We need a receptacle for our switch and router boards that takes two SFP+ modules, one above the other. Our customers' boards are running out of front edge, and they swap modules from the aisle, under power and without tools. Plan on 300,000 a year. It's a commodity part, so cost matters a lot, but the links have to work: 16 Gb/s a lane over 100 ohm pairs, and 0.5 A at 3.3 V on a supply contact.

The modules are standard. Each port is 14.0 x 8.95 mm and 48.8 deep. The card slot starts 38.4 behind the mouth, with its middle 2.9 off the face the module's belly slides on, and has 20 contacts at 0.8 pitch for a 1.0 card. The module's latch post is 2.65 wide, 2.6 long and 0.65 high, narrows to a point at its rear, and is held 2.4 behind the mouth. Insertion must stay under 18 N and unlatched withdrawal under 12.5 N, and a latched module must stand a 90 N pull. The host board is 1.5 thick and already soldered when our part goes on, so it has to go on in one operation with no more heat. The front panel's opening is 15.25 x 26.0, starting 0.25 above the board, and the panel's inner face sits 3.3 behind the mouth, give or take 0.2. The shield has to ground to the panel all round and keep dust out.

Each port needs its own light at the front, and it must be plain which port it belongs to. The LEDs stay on the main board. Keep the whole thing within 75 mm long and 22 mm wide, so that columns can stand side by side, and under 30 g. It must live from -55 to +105 °C. Two modules give off 3 W, and the host blows about 1.5 m/s front to back. Which way up the modules sit is your call.

**Design reasoning**

**What the ports and the panel leave over**

The panel opening fixes the nose. At 14.5 x 25.5 mm, starting 0.5 above the board, it has 0.375 of room at each side and 0.25 above and below. Two ports take 17.9 of the height and four sheets of 0.25 take 1.0, so 25.5 - 17.9 - 1.0 = 6.6 mm remains. Both latches and the lights must live in that.

The load cases are a 90 N pull on one latch, 18 N of push on a card slot, the squeeze of the seal, and the stroke that puts the part on the board.

| Choice | Taken | Weighed against it | Why the other loses |
|---|---|---|---|
| Module attitude | belly to belly | both the same way up | the 6.6 mm splits into two latch rooms, one of them down by the board, each with its own front wall and screening |
| Joining to the board | press-fit pins | soldered pins | solder needs heat again |
| Contacts | leads blanked flat, moulded into thin wafers | single pins bent and stitched in | the long upper leads would hang free, with nothing to hold their spacing and so their impedance |
| Panel seal | conductive elastomer ring | spring fingers | gaps between fingers let dust through |
| Lights | clear pipes from the board | LEDs at the nose | the brief keeps the LEDs on the board |

**A latch that bends far and stays elastic**

One divider forms both belly decks and the web between them at the mouth. A tongue 5.1 wide is cut free in each deck, rooted 15 behind the mouth. It stands 0.6 into the port so that it presses on the module, and the post pushes it 0.65 below flush, 1.25 in all. The lever from root to catch edge is 12.6, so the root stress is at most 1.5 x 125,000 x 0.25 x 1.25 / 12.6² = 370 MPa. Hard C77000 nickel silver yields at 585. The slits end in square corners, where the stress peaks; they must be rounded, or the peak shown to stay elastic. With a lever of 8 the same travel would ask for up to 915 MPa.

The catch hole is 3.0 wide, which leaves two legs of 1.05. At 90 N they carry 90 / (2 x 1.05 x 0.25) = 171 MPa on average. The pull then runs through the deck into tabs in the wall slits. Even one tab of 2.2 x 0.25 alone would see only 164 MPa of shear.

Slits 15 mm long are half a wavelength at 10 GHz, so they can't stay open. A conductive foam pad, 15.25 x 7.6 x 3, lies under each tongue, covers its slits, earths it, gives the last 0.2 or so of its rise and helps it return. The pads sit on a shelf 2.4 high, which leaves them 2.1 at the shelf's root, a squeeze of 30%.

**Forty leads in a short connector**

Ten wafers, 0.8 thick, carry four leads each. The strip is 0.25 phosphor bronze, and the beams bend in its plane, tapering from 0.7 high to 0.3 over a free length of 9.7. The two rows of crowns stand 0.3 apart, so a 1.0 card moves each beam 0.35, at about 0.46 N.

Tails in line at 0.8 pitch would leave 0.2 of board between holes of 0.60. Two kinds of wafer therefore alternate, with their tails 1.25 apart lengthwise, which puts neighbouring holes 1.48 apart. The eight rows take 8.75 mm, and the length limit allows that. Above their feet, neighbouring leads run face to face and are equally long. Air windows in the resin raise their impedance to an estimated 100 ohm.

Between the wafers and the card slots, bare beams would lie at an estimated 110 to 150 ohm over 6.8 mm. The housing's contact grooves therefore run on behind the slots, to 1.0 short of the ports' rear face, with ribs 0.40 to 0.46 thick between the beams. The beams step aside behind these grooves, so they slide in straight, and they bend along the ribs. A hatch in each nose shows them entering.

**Pressing it on**

The cage has 21 eye-of-needle pins, 18 on the walls and three on the rear cover. Their eyes are about 1.13 wide, for 0.95 holes. The signal tails are 0.70 wide at the eye, and their solid parts, 0.52 across corners, clear the 0.60 hole. Two housing posts reach 2.5 below the board's top face against the tails' 2.0, so they lead them. The roof bears on two level ribs of the housing and drives the connector down with the cage. Both kinds of eye are widest inside the 1.5 board, 1.2 and 0.94 below its top face. The 18 N push on a slot loads the tails before the rear cover, which stands 0.05 behind the housing; whether they bear it must still be worked out.

**Sealing to a panel that moves**

The ring is 2.6 thick and rests on a plate 5.35 behind the mouth. At the nominal panel position it is squeezed 0.55, or 21%, and 13 to 29% over the panel's range. I estimate 190 N for that. The plate is held by 24 laser spots of 0.5, which see 190 / (24 x 0.196) = 40 MPa. The plate and its lips reach 1.8 below the board's top face, so the host board must begin at least 6 mm behind the mouth; the buyer has yet to say whether it can.

**Light through the same gap**

Two pipes run between the decks, beside the tongues. A 45 degree facet over each LED turns the light forward to a triangular window that points at its port. A guide, which also forms the foam's shelf, steers the tips.

**Pieces and how they are made**

At 300,000 a year, dies and moulds pay for themselves.

| Piece | Material | Process | What it asks of the shape |
|---|---|---|---|
| Shell, floor, divider, rear cover, gasket plate | nickel silver, 0.25 | progressive die | one thickness, inside radius 0.25, reliefs where folds meet |
| Gasket | silicone filled with nickel-graphite | compression moulding | even section, round corners |
| Foam pads (2) | conductive foam | steel-rule die | flat, round corners |
| Housing | PPS-GF40 | injection moulding, slide for the posts | draft; contact grooves that run out at the front and the back, where two cores meet |
| Pipe guide | PPS-GF40 | injection moulding | draft on the shelf |
| Wafers (5 + 5) | PPS-GF40 | moulded over lead frames | flat plates; windows where the mould clamps the leads |
| Contacts (40) | phosphor bronze, gold at the crowns, tin on the tails | high-speed die, plated on the reel | all in one plane but for a 0.2 sidestep |
| Light pipes (2) | clear polycarbonate | injection moulding, polished | constant section up to the guide, one facet |

The sheet is 0.25 because of the mass. Some 7,800 mm² of it weighs 17 g, and at 0.4 it would weigh 27 g and take the product to about 37 g. No finished components are bought. Strip, resin, gasket compound and adhesive-backed foam come in as stock.

**Order of assembly**

1. Spring the shell's walls over the divider and fold eight of its tabs.
2. Lap the floor on from below and fold four shell tabs under it.
3. Slide on the gasket plate and weld it, before any plastic is near.
4. Mould the wafers, cut the lead-frame ties, peg ten together and push the stack into the housing.
5. Add the pipes, then the guide with its foam, and slide the connector in from behind through a chute that squeezes the foam.
6. Snap on the rear cover and fold four shell tabs over it.
7. Stretch the gasket over the nose.

**Check against the brief**

- Ports, slots and contact pitch: met, 14.0 x 8.95 x 48.8, slots at 38.4, 2.9 off the decks and 1.3 high for the 1.0 card, 20 contacts at 0.8.
- Latch place: met, with the catch edge at 2.4 and a hole 3.0 wide for the 2.65 post.
- Swapping without tools, under power: to be tested; the module's own slider has to sink the tongue.
- Panel opening: met, by a nose of 14.5 x 25.5 in 15.25 x 26.0.
- Length and width: met, 65.4 of 75 and 19.1 of 22, over folded tabs and gasket lips.
- Mass: met, 27 g of 30.
- One operation without heat: met by the press fit; the press force is to be tested.
- Insertion under 18 N: to be tested. The beams give at most 20 x 0.46 x tan(34° + 17°) = 11 N, and the latch an estimated 2 N more.
- Withdrawal under 12.5 N: to be tested; contact friction is 20 x 0.46 x 0.3 = 3 N.
- 90 N pull: to be tested. The average stress is low, but I expect the corners of the catch hole to yield locally. How far its edge then gives must be reckoned, and the legs widened if the post could slip out.
- 16 Gb/s and 100 ohm: 100 ohm is not met all the way, and 16 Gb/s is to be tested. The first 3.4 mm of the beams, from the wafers to the grooves, stands bare and lies higher, at an estimated 110 to 130 ohm. Between the ribs the impedance is lower than in air, but by how much must be checked before release. To come nearer 100 ohm, the bare stretch must be shortened or its beams made higher.
- 0.5 A, and -55 to +105 °C: to be tested.
- Panel grounding and dust: the ring is continuous; contact resistance and sealing are to be tested. It won't keep out water.
- Lights: one per port, pointing at it; brightness is to be tested.
- Cooling 3 W: to be tested. Full ports and foam let little air in at the front, so heat leaves through the walls and 20 small vents between the decks. How hot the modules run at 1.5 m/s has to be calculated first.
- Cost: not costed; open until pieces, dies and moulds are priced.

Two more trade-offs remain. There is no kick-out spring, so a module must be drawn out by its bail. And the divider's tabs are folded at only two places on one wall against six on the other; the remaining four stand straight, so they can take the pull but don't tie the wall in. If it can bow, they must be folded too; that is still to be found out.

design.py (build123d, millimetres) builds the pieces and their assembly, and ends with product, the parts list, where each made piece names the folder of its shop programs. Its other words: bodies: what moves as one, the first standing still; joins: how the copies of a body hold; flexible: thin and springy; order: each copy with the way it comes from, and how far; show: about six seconds of the product at work; stands: false if it is held, hung or bolted down; mounted: what a wall, door or bench holds; set: formed after fitting; part_of: the larger machine; limbs: a latch, tab or flap that bends as part of its piece; yearly: how many are made in a year; spec: the ratings, loads, sizes and flows of such a product; tools: tool points with their payload.

FILE: design.py
"""Stacked 2x1 SFP+ cage with press-fit connector, two light pipes and an EMI gasket.

The origin of the cage's pieces is the middle of the mouth; the cage runs back along -x.
"""
from math import radians, tan

from build123d import *


# Cage
T, BEND_R, PLAY = 0.25, 0.25, 0.05
CORNER = BEND_R + T
PORT_W, PORT_H = 14.0, 8.95  # SFP cage, SFF-8432
LENGTH, HEIGHT = 65, 25.5
TOP, INNER, OUTER = HEIGHT / 2, PORT_W / 2, PORT_W / 2 + T
DECK = TOP - T - PORT_H  # the face on which a module's belly slides
BACK = CORNER - LENGTH  # rear edge of the shell

# Eye-of-needle pins, for plated holes of 0.95
PIN_L, PIN_EYE, PIN_LEG, STANDOFF, SHOULDER_W = 3.0, 1.15, 0.3, 0.5, 1.3
SEAT = -TOP - STANDOFF  # top of the host board; the panel's opening of 15.25 x 26 is centred on the nose, from 0.25 above the board
LIFT = TOP + PIN_L
FRONT_PINS = [-12.1 - 8.25 * i for i in range(5)]
REAR_PINS = [-52.2 - 3.55 * i for i in range(4)]
COVER_PINS = [-4, 0, 4]

# Walls; the far one mirrors the near one
VENT_D, VENT_X, VENT_PITCH, VENT_RISE = 1.5, -34.2, 4.15, 1.55
TABS, TAB_W, TAB_DROP = [-12.25 - 10.9 * i for i in range(3)], 2.2, 1.3
TAB_LEAN = 0.15  # a tab's fold bears on the edge of its slit, and its end leans back onto the sheet
FAR_TABS = TABS[1:2]  # a setting folds eight tabs, so the four other far ones stand straight in their slits and bear as keys
KEY_X, KEY_W = -39.3, 1.5
SPARE_SLIT = (-12.7, 5.1)
LANCE_X, LANCE_Z, LANCE_L, LANCE_W, LANCE_ANGLE = -56.6, 10.6, 2.1, 1.1, 8
LANCE_ROOT = -63  # under the rear cover
WINDOW = (LANCE_Z - LANCE_W / 2 - T, LANCE_Z + LANCE_W / 2 + T)

# Floor
FLOOR_END, FLANGE_END, FLANGE_H, PIN_SLOT = -48.4, -12.8, 2.9, 2.0
SEAM_X, SEAM_Z = -10.25, -2.85
CLINCHES, CLINCH_W, CLINCH_SLOT = [-16.2, -41.0], 3.0, 3.4
CLINCH_L = 1.8

# Rear cover
CAP_END, SKIRT_Z, SIDE_END, SIDE_TOP, EAR_H = -51.3, 9.3, -61.5, 10.45, 1.0
SIDE_KEYS, SIDE_KEY_W = [-9.7 + 8.7 * i for i in range(3)], 2.0
REAR_TABS = SIDE_KEYS[::2]  # these keys are folded over the cover's back
ROOF_KEYS, ROOF_KEY_W = [-3.6, 3.6], 3.0

# Divider
WEB_W, NOTCH_W, NOTCH_Z = 13.2, 5.8, 1.8
LAMP_Y, LAMP_W, LAMP_H, SQUARE = 4.9, 2.2, 2.4, (1.6, 2.2)
TONGUE_W, LIP_R, LIP_ANGLE, LIP_L, RISE_ANGLE = 5.1, 0.75, 60, 0.6, 6.5
FOAM_LIFT = 2.5  # degrees of the rise that the foam gives; the die leaves them out
TONGUE_ROOT, TONGUE_KINK, TONGUE_SWING = -15, -7.5, 5.6
RISE_L = 5.4
CATCH_X, CATCH_W, CATCH_L, CATCH_SIDE, CATCH_R = -2.4, 3.0, 3.3, 0.8, 0.3  # for the SFP latch post of 2.65 x 2.6, SFF-8432

# Pipe guide; on each face of its shelf a foam pad covers a tongue and both its slits
GUIDE_X, GUIDE_L, SHELF_H = TONGUE_ROOT - CORNER, 2.0, 2.4
SHELF_GAP = 0.3  # to the web, for the pipes to grow
FOAM_L, FOAM_W, FOAM_R = -T - GUIDE_X, 7.6, 0.5
FOAM_H = 3  # squeezed to 2.2 between shelf and deck; in the notch it swells and follows the tongue
FOAM_Z = DECK - PLAY - FOAM_H / 2  # drawn 0.2 into the deck and the rest into the shelf

# Gasket and its plate
PLATE_X, BORDER, PLATE_CHAMFER = -5.35, 1.8, 0.9
CLAW_L, CLAW_W, SIDE_CLAW_Z, TOP_CLAW_Y = 0.9, 2.5, 4.2, 6.0
APRON_END, APRON_CHAMFER, WELD_SLOT_X, WELD_SLOT = -10.0, 3.4, -9.2, (2.0, 0.5)
SIDE_APRON_END, SIDE_APRON_H = -9.8, 21.6
GASKET_L, GASKET_W, GASKET_R, GASKET_STRETCH, GASKET_BEVEL = 2.6, 2.15, 3.0, 0.2, (1.5, 0.7)

# Connector housing, with the noses and card slots of SFF-8071
NOSE_X, NOSE_W, NOSE_H = -38.4, 11.2, 5.15
FACE_X, REAR_X = -48.8, T + PLAY - LENGTH  # the ports' depth, SFF-8432
SLOT_W, SLOT_H, SLOT_L, LEAD_IN = 9.4, 1.3, 6, 0.4
SLOT_Z = DECK + 2.9  # the card lies 2.25 to 3.25 over the belly of a module that has 0.4 of play
WALL, DRAFT, POCKET_W, POCKET_H = 1.0, 0.5, 8.6, 3.2
GROOVE_W, GROOVE_H, GROOVE_Z = 0.45, 1.1, 0.9
FUNNEL_X, FUNNEL_W, FUNNEL_ANGLE, CROWN_GAP = FACE_X + WALL, 0.55, 15, 1.0
HATCH_TOP, HATCH_ANGLE = DECK + NOSE_H + 0.4, 4  # in the nose's back, where the beams are seen to enter their grooves
LEDGE, LEDGE_W, RIB_Y = 1.2, 7.6, 2.0
RAIL_H, RAIL_ZS, RAIL_CRUSH = 0.3, (-11.8, 1.8), 0.03
POST_D, BOSS_D, POSTS = 1.5, 2.2, [(-51.2, -5.5), (-58.7, 5.5)]

# Wafers and contacts: two rows of ten a slot, 0.4 out of line; seen from the mouth, the upper row lies to the left (-y), SFF-8071
PITCH, WAFERS, LEVELS, ROW_OFFSET = 0.8, 10, 4, 0.2
WAFER_YS = [PITCH * (i - (WAFERS - 1) / 2) for i in range(WAFERS)]
WAFER_X, WAFER_TOP, WAFER_HEEL = FACE_X - WALL, 11.25, -62.7
GATE_X, GATE_ZS, GATE_TAB = WAFER_HEEL - 0.7, (3.3, 1.0), 1.6
PEG_D, PEG_TIGHT, PEG_L, PEG_LEAD = 1.0, 0.02, 0.6, 0.1
PEGS, PEG_SHIFT, PEG_SLOT = [(-52.5, -3.5), (-59, 9.8)], 2.5, 1.4
AIR_W, AIR_PITCH, BRIDGE = 0.9, 4, 0.9  # a pair has 70 ohm in resin and 125 in a window, 100 along the lead
STRIP, LEAD_W, BEAM_Z, JOG_X, JOG_L = 0.25, 0.5, 0.8, -49.3, 0.7  # the beams step aside behind the funnels
BEAM_X, BUMP_X, CONTACT_X, TIP_X = -51.2, -42.3, -41.5, -40.5
ROOT_H, ROOT_L, NECK_H, BUMP_Z, TIP_Z, TIP_H = 0.7, 1.0, 0.3, 0.08, 0.75, 0.1
FOOT_H, FOOT_STEP = 2.0, (1.6, 0.8)
TAIL_X, TAIL_PITCH, TAIL_L, TAIL_EYE, TAIL_LEG = -52.45, 1.25, 2.0, 0.7, 0.21  # for plated holes of 0.6

# Light pipes, each over an LED of the host board
PIPE_W, PIPE_H, PIPE_FOOT = 1.7, 2.4, SEAT + 1.2
PIPE_NECK, PIPE_TIP_L, PIPE_TAPER = 2.1, 1.15, 8


def bent(points, radius):
    """Line through the points, with rounded corners."""
    path = [Vector(p) for p in points]
    start = path[0]
    with BuildLine() as middle:
        for before, corner, after in zip(path, path[1:], path[2:]):
            into, out = (corner - before).normalized(), (after - corner).normalized()
            setback = radius * tan(radians(into.get_angle(out)) / 2)
            leg = Line(start, corner - into * setback)
            start = TangentArc(leg @ 1, corner + out * setback, tangent=into) @ 1
        Line(start, path[-1])
    return middle.wire()


def folded(points, radius=BEND_R, t=T):
    """Section of a sheet whose middle runs through the points."""
    with BuildSketch() as section:
        trace(bent(points, radius + t / 2), t)
    return section.sketch


def span(u0, u1, v0, v1, mode=Mode.ADD):
    """Rectangle between two pairs of limits."""
    with Locations(((u0 + u1) / 2, (v0 + v1) / 2)):
        Rectangle(abs(u1 - u0), abs(v1 - v0), mode=mode)


def arrow(width, height, way):
    """Triangle that points up (1) or down (-1)."""
    u, v = way * width / 2, way * height / 2
    with BuildSketch() as mark:
        Polygon((-u, -v), (u, -v), (0, v), align=None)
    return mark.sketch


def cage_pin():
    """A cage pin under its standoff shoulder; the origin is on the host board."""
    length = PIN_L - STANDOFF
    neck, tip, middle = 0.28 * PIN_EYE, 0.15 * PIN_EYE, -0.48 * length
    side = [(neck, 0), (neck, -0.15 * length), (0.56 * PIN_EYE, middle), (tip, -length)]
    with BuildSketch() as pin:
        Polygon(*side[::-1], *[(-u, v) for u, v in side], align=None)
        fillet(pin.vertices().filter_by_position(Axis.Y, middle - PLAY, middle + PLAY), PIN_EYE)
        with Locations((0, middle)):
            Ellipse(PIN_EYE / 2 - PIN_LEG, 0.26 * length, mode=Mode.SUBTRACT)
        span(-SHOULDER_W / 2, SHOULDER_W / 2, 0, STANDOFF + CORNER)
    return pin.sketch


def contact_tail():
    """Press-fit tail that hangs from the origin. Where it is solid, above and below the eye, it clears its hole."""
    neck, tip, middle, half = 0.3 * TAIL_EYE, 0.14 * TAIL_EYE, -0.47 * TAIL_L, 0.32 * TAIL_L
    side = [(neck, 0), (neck, middle - half), (tip, -TAIL_L)]
    with BuildSketch() as tail:
        Polygon(*side[::-1], *[(-u, v) for u, v in side], align=None)
        with Locations((0, middle)):
            Ellipse(TAIL_EYE / 2, half + TAIL_LEG)
            Ellipse(TAIL_EYE / 2 - TAIL_LEG, half, mode=Mode.SUBTRACT)
    return tail.sketch


def grooves(z):
    """Middles of the twenty contact grooves of the slot at this height."""
    return Locations([(y - row * ROW_OFFSET, z + row * GROOVE_Z) for y in WAFER_YS for row in (1, -1)])


def beam_room(way):
    """Pocket behind a card slot, its hatch, a gap that lets the crowns pass, and the beams' grooves with their funnels; the ribs between the grooves lower the beams' impedance."""
    z = way * SLOT_Z
    with BuildPart() as room:
        for top, taper in [(z + way * POCKET_H / 2, DRAFT), (way * HATCH_TOP, HATCH_ANGLE)]:
            with BuildSketch(Plane.YZ.offset(WAFER_X)):
                span(-POCKET_W / 2, POCKET_W / 2, z - way * POCKET_H / 2, top)
            extrude(amount=FUNNEL_X - WAFER_X, taper=taper)
        with BuildSketch(Plane.YZ.offset(FUNNEL_X)):
            with Locations((0, z)):
                Rectangle(WAFERS * PITCH + 2 * ROW_OFFSET, CROWN_GAP)
        extrude(amount=NOSE_X - SLOT_L - FUNNEL_X, taper=DRAFT)
        # These grooves end a little narrower than the slot's own, so that no tip catches where they meet
        with BuildSketch(Plane.YZ.offset(FUNNEL_X)):
            with grooves(z):
                Rectangle(GROOVE_W - PLAY, GROOVE_H - PLAY)
        extrude(amount=NOSE_X - SLOT_L - FUNNEL_X, taper=DRAFT)
        with BuildSketch(Plane.YZ.offset(FUNNEL_X)):
            with grooves(z):
                Rectangle(FUNNEL_W, GROOVE_H)
        extrude(amount=LEAD_IN, taper=FUNNEL_ANGLE)
    return room.part


def tail_x(level, stagger):
    """Eight rows of tails: four from the A wafers (stagger 0), four from the B wafers between them."""
    return TAIL_X - TAIL_PITCH * (2 * level + stagger)


def row_of(level):
    """Height of a level's slot, and its side of the card: levels 0 and 1 serve the lower slot, 2 and 3 the upper."""
    return SLOT_Z if level > 1 else -SLOT_Z, 1 if level % 2 else -1


def lead_path(level):
    """Middle of a lead from its beam to its foot. It is the same in all wafers, so the halves of a pair face each other and are equally long."""
    slot, row = row_of(level)
    x, z = tail_x(level, 0.5), slot + row * BEAM_Z
    return bent([(BEAM_X, z), (x, z), (x, SEAT + FOOT_H)], ROOT_H + level)


def make_shell(clinched=True):
    side, roof, eaves = INNER + T / 2, TOP - T / 2, TOP - 2 * CORNER
    edge, under, behind = CORNER - TOP, -TOP - T / 2, -LENGTH - T / 2
    with BuildPart() as shell:
        with BuildSketch(Plane.XZ.offset(INNER)):
            span(BACK, 0, SEAM_Z, eaves)
            span(BACK, SEAM_X, edge, SEAM_Z)
            span(BACK, FLOOR_END - T, -TOP, edge)
            span(FRONT_PINS[0] - SHOULDER_W / 2, SEAM_X, -TOP, edge)
            with Locations([(x, SEAT) for x in FRONT_PINS + REAR_PINS]):
                add(cage_pin())
            with Locations([(BACK, z) for z in SIDE_KEYS if z not in REAR_TABS]):
                Rectangle(2 * CORNER, SIDE_KEY_W)
            with Locations([(VENT_X - VENT_PITCH * i / 2, z) for i in range(7) for z in ((-VENT_RISE, VENT_RISE) if i % 2 else (0,))]):
                Circle(VENT_D / 2, mode=Mode.SUBTRACT)
            # Slits for the tabs and keys of the divider
            for x, width in [(x, TAB_W) for x in TABS] + [(KEY_X, KEY_W)]:
                with Locations((x, DECK - T / 2), (x, T / 2 - DECK)):
                    Rectangle(width + 2 * PLAY, T + 2 * PLAY, mode=Mode.SUBTRACT)
            with Locations(SPARE_SLIT):
                SlotOverall(TAB_W, T, mode=Mode.SUBTRACT)
            span(LANCE_ROOT, LANCE_X + LANCE_L + T, *WINDOW, Mode.SUBTRACT)
        extrude(amount=T)
        # Lance that catches the rear cover
        with BuildSketch(Plane.XY.offset(LANCE_Z)):
            add(folded([(LANCE_ROOT, -side), (LANCE_X, -side), (LANCE_X + LANCE_L, -side - LANCE_L * tan(radians(LANCE_ANGLE)))], 2 * T))
        extrude(amount=LANCE_W / 2, both=True)
        # Tabs that are folded under the floor and over the rear cover
        with BuildSketch(*[Plane.YZ.offset(x) for x in CLINCHES]):
            if clinched:
                add(folded([(-side, edge), (-side, under), (CLINCH_L - OUTER, under)]))
            else:
                span(-OUTER, -INNER, edge, under - CLINCH_L + T)
        extrude(amount=CLINCH_W / 2, both=True)
        with BuildSketch(*[Plane.XY.offset(z) for z in REAR_TABS]):
            if clinched:
                add(folded([(BACK, -side), (behind - TAB_LEAN, -side), (behind, TAB_DROP - side)]))
            else:
                span(BACK, -LENGTH - TAB_DROP, -OUTER, -INNER)
        extrude(amount=SIDE_KEY_W / 2, both=True)
        mirror(about=Plane.XZ)
        with BuildSketch(Plane.YZ):
            add(folded([(-side, eaves), (-side, roof), (side, roof), (side, eaves)]))
        extrude(amount=BACK)
        with Locations([(BACK, y, roof) for y in ROOF_KEYS]):
            Box(2 * CORNER, ROOF_KEY_W, T)
    return shell.part


def make_floor():
    z, rim = T / 2 - TOP, FLANGE_H - TOP
    with BuildPart() as floor:
        # Low flanges lap the walls; tall ones lie flush with them at the nose
        for y, top, x0, x1 in [(OUTER + T / 2, rim, FLOOR_END, FLANGE_END), (INNER + T / 2, SEAM_Z - PLAY, SEAM_X + 2 * PLAY, 0)]:
            with BuildSketch(Plane.YZ.offset(x0)):
                add(folded([(-y, top), (-y, z), (y, z), (y, top)]))
            extrude(amount=x1 - x0)
        fillet(floor.edges().filter_by(Axis.Y).filter_by_position(Axis.Z, rim - PLAY, rim + PLAY), 0.5)
        with BuildSketch(Plane.XY.offset(-TOP)):
            span(FLANGE_END, 0, CORNER - OUTER, OUTER - CORNER)
        extrude(amount=T)
        # Slots for the pins and tabs of the shell
        with BuildSketch(Plane.XY.offset(-TOP)):
            for x, length in [(x, PIN_SLOT) for x in FRONT_PINS[1:]] + [(x, CLINCH_SLOT) for x in CLINCHES]:
                with Locations((x, OUTER), (x, -OUTER)):
                    Rectangle(length, 2 * CORNER)
        extrude(amount=CORNER, mode=Mode.SUBTRACT)
    return floor.part


def make_divider(clinched=True):
    z, web, side = DECK - T / 2, -T / 2, OUTER + T / 2
    with BuildPart() as divider:
        with BuildSketch(Plane.XZ):
            add(folded([(FACE_X, z), (web, z), (web, 0)]))
        extrude(amount=INNER, both=True)
        with BuildSketch(Plane.YZ):
            span(-NOTCH_W / 2, NOTCH_W / 2, NOTCH_Z, DECK)
        extrude(amount=TONGUE_ROOT, mode=Mode.SUBTRACT)
        # Latch tongue: it rises 0.6 into the port, so that it presses on the module's belly, and ends in a curled lead-in whose edge stays under the deck
        with BuildSketch(Plane.XZ):
            with BuildLine():
                root = Line((TONGUE_ROOT, z), (TONGUE_KINK, z))
                kink = JernArc(root @ 1, root % 1, LIP_R + T / 2, RISE_ANGLE)
                rise = PolarLine(kink @ 1, RISE_L, RISE_ANGLE)
                curl = JernArc(rise @ 1, rise % 1, LIP_R + T / 2, -LIP_ANGLE)
                PolarLine(curl @ 1, LIP_L, RISE_ANGLE - LIP_ANGLE)
            trace(line_width=T)
        extrude(amount=TONGUE_W / 2, both=True)
        with BuildSketch(Plane.XY.offset(z)):
            edge = [(CATCH_X, CATCH_W / 2), (CATCH_X - CATCH_SIDE, CATCH_W / 2)]
            Polygon(*edge, (CATCH_X - CATCH_L, 0), *[(u, -v) for u, v in edge[::-1]], align=None)
            fillet(vertices(), CATCH_R)
        extrude(amount=4 * T, mode=Mode.SUBTRACT)
        with Locations((KEY_X, 0, z)):
            Box(KEY_W, 2 * (OUTER + T), T)
        with Locations([(x, OUTER, z) for x in TABS if x not in FAR_TABS]):
            Box(TAB_W, 2 * T, T)
        mirror(about=Plane.XY)
        # Indicator windows
        with BuildSketch(Plane.YZ):
            Rectangle(*SQUARE)
            for way in (1, -1):
                with Locations((-way * LAMP_Y, 0)):
                    add(arrow(LAMP_W, LAMP_H, way))
                span(way * WEB_W / 2, way * OUTER, -NOTCH_Z, NOTCH_Z)
        extrude(amount=-T, mode=Mode.SUBTRACT)
        # Tabs pass through the walls and are folded down
        for way, places in [(-1, TABS), (1, FAR_TABS)]:
            with BuildSketch(*[Plane.YZ.offset(x) for x in places]):
                for level in (z, -z):
                    if clinched:
                        add(folded([(way * INNER, level), (way * (side + TAB_LEAN), level), (way * side, level - TAB_DROP)]))
                    else:
                        span(way * INNER, way * (OUTER + TAB_DROP), level - T / 2, level + T / 2)
            extrude(amount=TAB_W / 2, both=True)
    return divider.part


def make_rear_cover():
    back, cap, side, skirt = T / 2 - LENGTH, TOP + T / 2, OUTER + T / 2, BACK + T
    with BuildPart() as cover:
        with BuildSketch(Plane.XZ):
            add(folded([(back, -TOP), (back, cap), (CAP_END, cap)]))
        extrude(amount=INNER - T, both=True)
        # Skirts, whose windows snap over the lances of the shell
        with BuildSketch(Plane.YZ.offset(skirt)):
            add(folded([(-side, SKIRT_Z), (-side, cap), (side, cap), (side, SKIRT_Z)]))
        extrude(amount=CAP_END - skirt)
        with BuildSketch(Plane.XZ):
            span(skirt, SIDE_END + T, SKIRT_Z, SIDE_TOP + T)
            span(LANCE_X, LANCE_X + LANCE_L + T, *WINDOW)
        extrude(amount=OUTER + T, both=True, mode=Mode.SUBTRACT)
        with BuildSketch(Plane.XY.offset(-TOP)):
            add(folded([(SIDE_END, -side), (back, -side), (back, side), (SIDE_END, side)]))
        extrude(amount=TOP + SIDE_TOP)
        fillet(cover.edges().filter_by(Axis.Y).filter_by_position(Axis.X, SIDE_END - PLAY, SIDE_END + PLAY), 0.7)
        with BuildSketch(Plane.YZ.offset(-LENGTH)):
            span(-OUTER - T, OUTER + T, TOP - CORNER - EAR_H, TOP - CORNER)
            with Locations([(y, SEAT) for y in COVER_PINS]):
                add(cage_pin())
        extrude(amount=T)
        # Slots for the keys of the shell
        with BuildSketch(Plane.YZ.offset(-LENGTH)):
            with Locations([(y, z) for y in (-OUTER, OUTER) for z in SIDE_KEYS]):
                Rectangle(2 * (T + PLAY), SIDE_KEY_W + 2 * PLAY)
            with Locations([(y, TOP) for y in ROOF_KEYS]):
                Rectangle(ROOF_KEY_W + 2 * PLAY, 2 * (T + PLAY))
        extrude(amount=CORNER, mode=Mode.SUBTRACT)
    return cover.part


def make_gasket_plate():
    x, half_w, half_h = PLATE_X - T / 2, OUTER + BORDER, TOP + BORDER
    with BuildPart() as plate:
        with BuildSketch(Plane.YZ.offset(PLATE_X)):
            Rectangle(2 * half_w, 2 * half_h)
            chamfer(vertices(), PLATE_CHAMFER)
            Rectangle(2 * (OUTER + CORNER + T), HEIGHT + 2 * (CORNER + T), mode=Mode.SUBTRACT)
        extrude(amount=-T)
        # Four aprons, sprung over the nose, set in the welding jig and welded, carry the panel's push
        for plane, face, width, end in [(Plane.XZ, TOP, PORT_W - 2 * PLAY, APRON_END), (Plane.XY, OUTER, SIDE_APRON_H, SIDE_APRON_END)]:
            with BuildSketch(plane):
                add(folded([(x, face + BORDER), (x, face + T / 2), (end, face + T / 2)]))
            extrude(amount=width / 2, both=True)
            chamfer(plate.edges().filter_by(Axis((0, 0, 0), plane.y_dir)).filter_by_position(Axis.X, end - PLAY, end + PLAY), APRON_CHAMFER)
        with BuildSketch(Plane.XY.offset(TOP)):
            with Locations((WELD_SLOT_X, 0)):
                SlotOverall(*WELD_SLOT, rotation=90)
        extrude(amount=T, mode=Mode.SUBTRACT)
        # Claws that pinch the gasket
        for plane, edge in [(Plane.XZ.offset(TOP_CLAW_Y), half_h), (Plane.XY.offset(SIDE_CLAW_Z), half_w)]:
            claw = edge + BEND_R + T / 2
            with BuildSketch(plane):
                add(folded([(x, edge - T), (x, claw), (PLATE_X + CLAW_L, claw)]))
            extrude(amount=CLAW_W / 2, both=True)
        mirror(about=Plane.XZ)
        mirror(about=Plane.XY)
    return plate.part

def make_gasket():
    with BuildPart() as gasket:
        with BuildSketch(Plane.YZ):
            RectangleRounded(2 * (OUTER + GASKET_W), HEIGHT + 2 * GASKET_W, GASKET_R)
        extrude(amount=GASKET_L)
        # The panel meets the narrow land that the bevel leaves; standing 3.3 behind the mouth, it squeezes the gasket by 21%
        front = gasket.faces().sort_by(Axis.X)[-1]
        chamfer(front.edges(), *GASKET_BEVEL, reference=front)
        fillet(gasket.edges().group_by(Axis.X)[0], BEND_R)
        with BuildSketch(Plane.YZ):
            RectangleRounded(2 * (OUTER - GASKET_STRETCH), HEIGHT - 2 * GASKET_STRETCH, CORNER - GASKET_STRETCH)
        extrude(amount=GASKET_L, mode=Mode.SUBTRACT)
    return gasket.part


def make_foam_pad():
    with BuildPart() as pad:
        with BuildSketch():
            RectangleRounded(FOAM_L, FOAM_W, FOAM_R)
        extrude(amount=FOAM_H / 2, both=True)
    return pad.part

def make_connector_housing():
    depth, half_h = WAFER_X - REAR_X, TOP - T - PLAY
    flare = depth * tan(radians(DRAFT))
    stack, bay, channel, ceiling = [size + PLAY + flare for size in (WAFERS * PITCH / 2, LAMP_Y + PIPE_W / 2, PIPE_H / 2, WAFER_TOP)]
    rib, grip, rail_end = WALL - flare, WAFERS * PITCH / 2 - RAIL_CRUSH, REAR_X + PIPE_H + PLAY
    with BuildPart() as housing:
        with BuildSketch(Plane.YZ.offset(REAR_X)):
            Rectangle(PORT_W - 2 * PLAY, 2 * half_h)
            # Room for the shell's lances to give as the rear cover goes on
            with Locations((-INNER, LANCE_Z), (INNER, LANCE_Z)):
                Rectangle(2 * (T + PLAY), LANCE_W + 2 * T, mode=Mode.SUBTRACT)
        extrude(amount=FACE_X - REAR_X, taper=DRAFT)
        # Through two level ribs the roof presses the connector into the host board
        with BuildSketch(Plane.YZ.offset(REAR_X)):
            with Locations((-RIB_Y, half_h - T), (RIB_Y, half_h - T)):
                Rectangle(WALL, 2 * T)
        extrude(amount=FACE_X - REAR_X)
        # Room for the wafers, between ribs that also guide the light pipes
        with BuildSketch(Plane.YZ.offset(REAR_X)) as room:
            span(-stack, stack, -TOP, ceiling)
            for z0, z1 in [(WALL - half_h, -channel - rib), (-channel, channel), (channel + rib, SLOT_Z)]:
                span(-bay, bay, z0, z1)
            span(T - bay, bay - T, SLOT_Z + rib, ceiling)
            fillet([v for v in room.vertices() if abs(v.X) > stack + PLAY and abs(v.Y) > channel + PLAY], WALL / 2)
        extrude(amount=depth, taper=DRAFT, mode=Mode.SUBTRACT)
        with BuildSketch(Plane.YZ.offset(REAR_X)):
            span(-bay, bay, -TOP, 0)
        extrude(amount=PIPE_H + PLAY, taper=DRAFT, mode=Mode.SUBTRACT)
        with BuildSketch(Plane.YZ.offset(WAFER_X)):
            with Locations((-LAMP_Y, 0), (LAMP_Y, 0)):
                Rectangle(PIPE_W + 2 * PLAY, PIPE_H + 2 * PLAY)
        extrude(amount=WALL, mode=Mode.SUBTRACT)
        # Four level crush rails grip the stack and centre its tails between the posts
        with BuildSketch(*[Plane.XY.offset(z) for z in RAIL_ZS]):
            Polygon((WAFER_X, grip), (WAFER_X, stack), (rail_end, stack), (rail_end + WALL / 2, grip), align=None)
            mirror(about=Plane.XZ)
        extrude(amount=RAIL_H / 2, both=True)
        # The wafers hang on a ledge
        with BuildSketch(Plane.YZ.offset(WAFER_X)):
            Rectangle(LEDGE_W, LEDGE)
        extrude(amount=-LEDGE, taper=DRAFT)
        # Two noses, belly to belly, each with a card slot, its lead-in, and a groove for each contact that runs out at the front
        for way in (1, -1):
            z = way * SLOT_Z
            with BuildSketch(Plane.YZ.offset(FACE_X)):
                span(-NOSE_W / 2, NOSE_W / 2, way * DECK, way * (DECK + NOSE_H))
            extrude(amount=NOSE_X - FACE_X, taper=DRAFT)
            for extra, depth, taper in [(PLAY, SLOT_L, DRAFT), (2 * LEAD_IN, 1.5 * LEAD_IN, 40)]:
                with BuildSketch(Plane.YZ.offset(NOSE_X)):
                    with Locations((0, z)):
                        Rectangle(SLOT_W + extra, SLOT_H + extra)
                extrude(amount=-depth, taper=taper, mode=Mode.SUBTRACT)
            with BuildSketch(Plane.YZ.offset(NOSE_X)):
                with grooves(z):
                    Rectangle(GROOVE_W, GROOVE_H)
            extrude(amount=-SLOT_L, taper=DRAFT, mode=Mode.SUBTRACT)
            add(beam_room(way), mode=Mode.SUBTRACT)
        front = housing.edges().filter_by(Axis.Y).group_by(Axis.X)[-1]
        chamfer([edge for edge in front if edge.length > NOSE_W - WALL / 2], LEAD_IN)
        with BuildSketch(Plane.XY.offset(SEAT)):
            with Locations(POSTS):
                Circle(BOSS_D / 2)
        extrude(amount=WALL + T)
        with BuildSketch(Plane.XY.offset(SEAT)):
            with Locations(POSTS):
                Circle(POST_D / 2)
        extrude(amount=STANDOFF - PIN_L)
        fillet(housing.edges().group_by(Axis.Z)[0], 0.3)
    return housing.part


def make_contact(level, stagger):
    """The rows stand 0.3 apart, so a card of 1.0 bends each tapered beam 0.35; the tips lie behind the slot's walls."""
    slot, row = row_of(level)
    leg, tail, low = tail_x(level, 0.5), tail_x(level, stagger), BEAM_Z - ROOT_H / 2
    beam = [(BEAM_X - ROOT_L, BEAM_Z - LEAD_W / 2), (BEAM_X, low), (BUMP_X, low), (CONTACT_X, BUMP_Z), (TIP_X, TIP_Z),
            (TIP_X, TIP_Z + TIP_H), (BUMP_X, low + NECK_H), (BEAM_X, low + ROOT_H), (BEAM_X - ROOT_L, BEAM_Z + LEAD_W / 2)]
    with BuildPart() as contact:
        with BuildSketch(Plane.XZ) as blank:
            trace(lead_path(level), LEAD_W)
            Polygon(*[(u, slot + row * v) for u, v in beam[::row]], align=None)
            fillet(blank.vertices().filter_by_position(Axis.X, CONTACT_X - PLAY, CONTACT_X + PLAY), 0.5)
            # The foot steps forward in A wafers and as far back in B wafers
            add(folded([(leg, SEAT + FOOT_H), (leg, SEAT + FOOT_STEP[0]), (tail, SEAT + FOOT_STEP[1]), (tail, SEAT)], STRIP, LEAD_W))
            with Locations((tail, SEAT)):
                add(contact_tail())
        extrude(amount=PITCH, both=True)
        # The beam steps aside onto its pad
        with BuildSketch():
            add(folded([(REAR_X, 0), (JOG_X, 0), (JOG_X + JOG_L, -row * ROW_OFFSET), (NOSE_X, -row * ROW_OFFSET)], 3 * STRIP, STRIP))
        extrude(amount=HEIGHT, both=True, mode=Mode.INTERSECT)
    return contact.part


def make_wafer(stagger):
    flare = (WAFER_X - REAR_X) * tan(radians(DRAFT))  # its top follows the housing's ceiling
    with BuildPart() as wafer:
        with BuildSketch(Plane.XZ):
            Polygon((WAFER_X, SEAT), (WAFER_X, WAFER_TOP), (REAR_X, WAFER_TOP + flare), (REAR_X, SLOT_Z), (WAFER_HEEL, SLOT_Z + REAR_X - WAFER_HEEL), (WAFER_HEEL, SEAT), align=None)
            # Notches leave the beams free to bend, and take the housing's ledge
            with Locations((WAFER_X, SLOT_Z), (WAFER_X, -SLOT_Z)):
                Rectangle(2 * (WAFER_X - BEAM_X), POCKET_H, mode=Mode.SUBTRACT)
            with Locations((WAFER_X, 0)):
                Rectangle(2 * (LEDGE + PLAY), LEDGE + PLAY, mode=Mode.SUBTRACT)
            # A tab on the heel takes the gate; those of neighbours stand at different heights, which leaves the vestige room
            with Locations((WAFER_HEEL, GATE_ZS[stagger])):
                SlotCenterToCenter(2 * (WAFER_HEEL - GATE_X), GATE_TAB)
            # Air windows all along the leads tune the impedance; the mould clamps the leads through them
            for path in map(lead_path, range(LEVELS)):
                count = round((path.length - ROOT_L) / AIR_PITCH)
                step = (path.length - ROOT_L + BRIDGE / 2) / count
                for start in [ROOT_L + BRIDGE / 2 + step * i for i in range(count)]:
                    SlotArc(path.trim((start + AIR_W / 2) / path.length, (start + step - BRIDGE - AIR_W / 2) / path.length), AIR_W, mode=Mode.SUBTRACT)
            # One peg meets a round hole, the other a slot that points at it and takes up the scatter of their distance
            hole, slot = [Vector(x - PEG_SHIFT * (1 - stagger), z) for x, z in PEGS]
            with Locations(hole):
                Circle(PEG_D / 2, mode=Mode.SUBTRACT)
            with Locations(slot):
                SlotOverall(PEG_SLOT, PEG_D, rotation=(slot - hole).get_angle(Vector(1, 0)), mode=Mode.SUBTRACT)
        extrude(amount=PITCH / 2, both=True)
        # Pegs press into the next wafer, and fit only one of the other kind
        with BuildSketch(Plane.XZ):
            with Locations([(x - PEG_SHIFT * stagger, z) for x, z in PEGS]):
                Circle((PEG_D + PEG_TIGHT) / 2)
        extrude(amount=-PITCH / 2 - PEG_L)
        chamfer(wafer.edges().group_by(Axis.Y)[-1], PEG_LEAD)
        add([make_contact(level, stagger) for level in range(LEVELS)], mode=Mode.SUBTRACT)
    return wafer.part


def make_light_pipe(way):
    end, shoulder, neck, h = -PIPE_TIP_L, GUIDE_X - GUIDE_L, PIPE_NECK / 2, PIPE_H / 2
    tip_h = PIPE_W * LAMP_H / LAMP_W
    with BuildPart() as pipe:
        # The facet of 45 degrees turns the light forward; the shoulders push the guide
        with BuildSketch(Plane.XZ):
            Polygon((shoulder, -h), (shoulder, h), (REAR_X + PIPE_H, h), (REAR_X, -h), (REAR_X, PIPE_FOOT), (REAR_X + PIPE_H, PIPE_FOOT), (REAR_X + PIPE_H, -h), align=None)
            span(shoulder, end, -neck, neck)
        extrude(amount=PIPE_W / 2, both=True)
        # The tapered tip finds its window, and slides in it as the pipe grows and shrinks, 0.25 in 80 K
        with BuildSketch(Plane.YZ.offset(end)):
            with Locations((0, way * (tip_h - LAMP_H) / 5)):
                add(arrow(PIPE_W, tip_h, way))
        extrude(amount=PIPE_TIP_L, taper=PIPE_TAPER)
    return pipe.part


def make_pipe_guide():
    """It rides on both pipes, slides between decks and walls, steers the tips to their windows and carries the foam up to the web."""
    with BuildPart() as guide:
        with BuildSketch(Plane.YZ.offset(GUIDE_X)):
            RectangleRounded(PORT_W - 2 * PLAY, 2 * (DECK - T - PLAY), 2 * LEAD_IN)
            with Locations((-LAMP_Y, 0), (LAMP_Y, 0)):
                Rectangle(PIPE_W + PLAY, PIPE_NECK + PLAY, mode=Mode.SUBTRACT)
        extrude(amount=-GUIDE_L)
        chamfer(guide.faces().sort_by(Axis.X)[-1].outer_wire().edges(), LEAD_IN)
        with BuildSketch(Plane.YZ.offset(GUIDE_X)):
            Rectangle(FOAM_W, SHELF_H)
        extrude(amount=FOAM_L - SHELF_GAP, taper=DRAFT)
    return guide.part


if __name__ == "__main__":
    cage = Location((0, 0, LIFT))
    at_a, at_b = [[Location((0, y, LIFT)) for y in WAFER_YS[stagger::2]] for stagger in (0, 1)]
    foam_pad, wafer_a, wafer_b = make_foam_pad(), make_wafer(0), make_wafer(1)
    leads_a, leads_b = [[make_contact(level, stagger) for level in range(LEVELS)] for stagger in (0, 1)]
    assembly = Compound(children=[
        cage * make_shell(),  # Shell-1
        cage * make_floor(),  # Floor-1
        cage * make_divider(),  # Divider-1
        cage * make_rear_cover(),  # Rear cover-1
        cage * make_gasket_plate(),  # Gasket plate-1
        Location((PLATE_X, 0, LIFT)) * make_gasket(),  # Gasket-1
        *[Location((-T - FOAM_L / 2, 0, LIFT + way * FOAM_Z)) * foam_pad for way in (1, -1)],  # Foam pad
        cage * make_connector_housing(),  # Connector housing-1
        Location((0, -LAMP_Y, LIFT)) * make_light_pipe(1),  # Light pipe up-1
        Location((0, LAMP_Y, LIFT)) * make_light_pipe(-1),  # Light pipe down-1
        cage * make_pipe_guide(),  # Pipe guide-1
        *[place * wafer_a for place in at_a],  # Wafer A
        *[place * wafer_b for place in at_b],  # Wafer B
        *[place * leads_a[0] for place in at_a],  # Contact A1
        *[place * leads_a[1] for place in at_a],  # Contact A2
        *[place * leads_a[2] for place in at_a],  # Contact A3
        *[place * leads_a[3] for place in at_a],  # Contact A4
        *[place * leads_b[0] for place in at_b],  # Contact B1
        *[place * leads_b[1] for place in at_b],  # Contact B2
        *[place * leads_b[2] for place in at_b],  # Contact B3
        *[place * leads_b[3] for place in at_b],  # Contact B4
    ])

METAL = {"material": "nickel silver", "finish": "nickel silver"}  # hard C77000 strip, which yields at 585 MPa
RESIN = {"material": "PPS-GF40", "finish": "#3a4048 plastic"}
LEADS = {f"Wafer {kind}-{n + 1}": [f"Contact {kind}{level + 1}-{n + 1}" for level in range(LEVELS)] for n in range(WAFERS // 2) for kind in "AB"}
STACK, PADS = list(LEADS), ["Foam pad-1", "Foam pad-2"]

product = {
    "name": "Stacked 2x1 SFP+ cage with connector",
    "yearly": 300000,
    "pieces": {
        "Shell": {"folder": "shell", **METAL, "set": True},
        "Floor": {"folder": "floor", **METAL},
        "Divider": {"folder": "divider", **METAL, "set": True},
        "Rear cover": {"folder": "rear_cover", **METAL},
        "Gasket plate": {"folder": "gasket_plate", **METAL},
        "Gasket": {"folder": "gasket", "material": "silicone", "finish": "#a6a79b rubber"},  # filled with nickel-graphite
        "Foam pad": {"folder": "foam_pad", "material": "foam", "finish": "#4c4c4c rubber"},  # conductive foam, which earths and backs the tongues and closes their slits
        "Connector housing": {"folder": "connector_housing", **RESIN},
        **{f"Light pipe {way}": {"folder": f"light_pipe_{way}", "material": "PC", "finish": "clear"} for way in ("up", "down")},
        "Pipe guide": {"folder": "pipe_guide", **RESIN},
        **{f"Wafer {kind}": {"folder": f"wafer_{kind.lower()}", **RESIN} for kind in "AB"},
        # A wafer's four contacts are one lead frame of C51100 until it is moulded; it is plated on the reel, gold at the crowns and tin on the tails
        **{f"Contact {kind}{level + 1}": {"folder": f"contact_{kind.lower()}{level + 1}", "material": "phosphor bronze", "finish": "gold", "flexible": True}
           for kind in "AB" for level in range(LEVELS)},
    },
    "bodies": {"cage": ["Shell-1"]},
    "joins": [
        ["Divider-1", "Shell-1", "stake"],  # tabs folded, not upset
        ["Shell-1", "Floor-1", "stake"],  # tabs folded, not upset
        ["Gasket plate-1", "Shell-1", "weld"],  # pulsed laser spots of 0.5 through the laps, four on the roof and five on each wall
        ["Gasket plate-1", "Floor-1", "weld"],  # pulsed laser spots of 0.5 through the laps, four underneath and three on each flange
        ["Shell-1", "Rear cover-1", "stake"],  # tabs folded, not upset, once the cover has snapped on
        ["Rear cover-1", "Shell-1", "snap"],
        ["Gasket-1", "Gasket plate-1", "press"],  # stretched on the nose and pinched by eight claws
        *[[pad, "Pipe guide-1", "glue"] for pad in PADS],  # by an adhesive backing
        *[[wafer, neighbour, "press"] for wafer, neighbour in zip(STACK, STACK[1:])],
        *[[wafer, contact, "overmould"] for wafer in LEADS for contact in LEADS[wafer]],
    ],
    "limbs": [  # a tongue bends all along its length, pushed by the module's post or slider
        {"name": f"{port} latch", "of": "Divider-1", "at": [TONGUE_ROOT, 0, LIFT + way * (DECK - T / 2)], "axis": [0, way, 0], "range": [0, TONGUE_SWING],
         "box": [[TONGUE_ROOT, -TONGUE_W / 2 - T, way * DECK - 1], [0, TONGUE_W / 2 + T, way * DECK + 1]]}
        for port, way in (("upper", 1), ("lower", -1))
    ],
    "order": [
        {"put": ["Shell-1"]},
        {"put": ["Divider-1"], "from": [0, 0, -1], "travel": 22},  # the walls are sprung open over its straight tabs
        {"put": ["Floor-1"], "from": [0, 0, -1], "travel": 15},
        {"put": ["Gasket plate-1"], "from": [1, 0, 0], "travel": 12},
        # A wafer is moulded in place round its lead frame, whose ties are then cut
        *[{"group": wafer, "steps": [{"put": LEADS[wafer]}, {"put": [wafer], "from": [0, 1, 0], "travel": 3}]} for wafer in LEADS],
        {"group": "stack", "steps": [{"put": [f"@{wafer}"], "from": [0, 1, 0], "travel": 5} for wafer in LEADS]},
        {"group": "guide", "steps": [{"put": ["Pipe guide-1"]}, *[{"put": [pad], "from": [0, 0, way], "travel": 5} for pad, way in zip(PADS, (1, -1))]]},
        {"group": "connector", "steps": [
            {"put": ["Connector housing-1"]},
            {"put": ["@stack"], "from": [-1, 0, 0], "travel": 26},
            {"put": ["Light pipe up-1", "Light pipe down-1"], "from": [-1, 0, 0], "travel": LENGTH + 1},
            {"put": ["@guide"], "from": [1, 0, 0], "travel": 19},
        ]},
        {"put": ["@connector"], "from": [-1, 0, 0], "travel": LENGTH + 1},  # a shim chute leads the foam in between the decks
        {"put": ["Rear cover-1"], "from": [-1, 0, 0], "travel": 15},
        {"put": ["Gasket-1"], "from": [1, 0, 0], "travel": 7},
    ],
    "show": [
        {"move": {"upper latch": TONGUE_SWING}, "seconds": 1.2},
        {"move": {"upper latch": 0}, "seconds": 1.2},
        {"move": {"lower latch": TONGUE_SWING}, "seconds": 1.2},
        {"move": {"lower latch": 0}, "seconds": 1.2},
        {"light": True, "seconds": 1.2},  # the LEDs under the pipes are the host's
    ],
    "stands": False,
    "mounted": ["Shell-1", "Rear cover-1", "Connector housing-1"],  # pins and contact tails grip the host board; the housing's posts only locate
    "part_of": "network switch",
    "spec": {
        "size": [TAB_LEAN + T + LENGTH, 2 * (OUTER + BORDER + CORNER), LIFT + TOP + BORDER + CORNER],
        "grams": 27,
        "mates": [["Shell-1", "SFP cage"]],
        "swap": {"pull": [1, 0, 0], "release": "upper latch", "tools": False},  # of a module, drawn out by its own bail at either latch, with no kick-out spring; the cage stays in its board
        "air": {"in": [1, 0, 0], "watts": 3, "rise": 15},  # the heat is that of two modules, which fill the ports; the host's air passes outside and by the vents
        "volts": 3.3,
        "amps": {f"Contact {kind}{level}-3": 0.5 for kind in "AB" for level in (1, LEVELS)},  # supply pins 15 and 16 of each port
        "loads": [
            {"on": "Divider-1", "newtons": 90, "way": [1, 0, 0], "at": [CATCH_X, 0, LIFT + DECK]},
            {"on": "Connector housing-1", "newtons": 18, "way": [-1, 0, 0], "at": [NOSE_X, 0, LIFT + SLOT_Z]},
        ],
    },
}
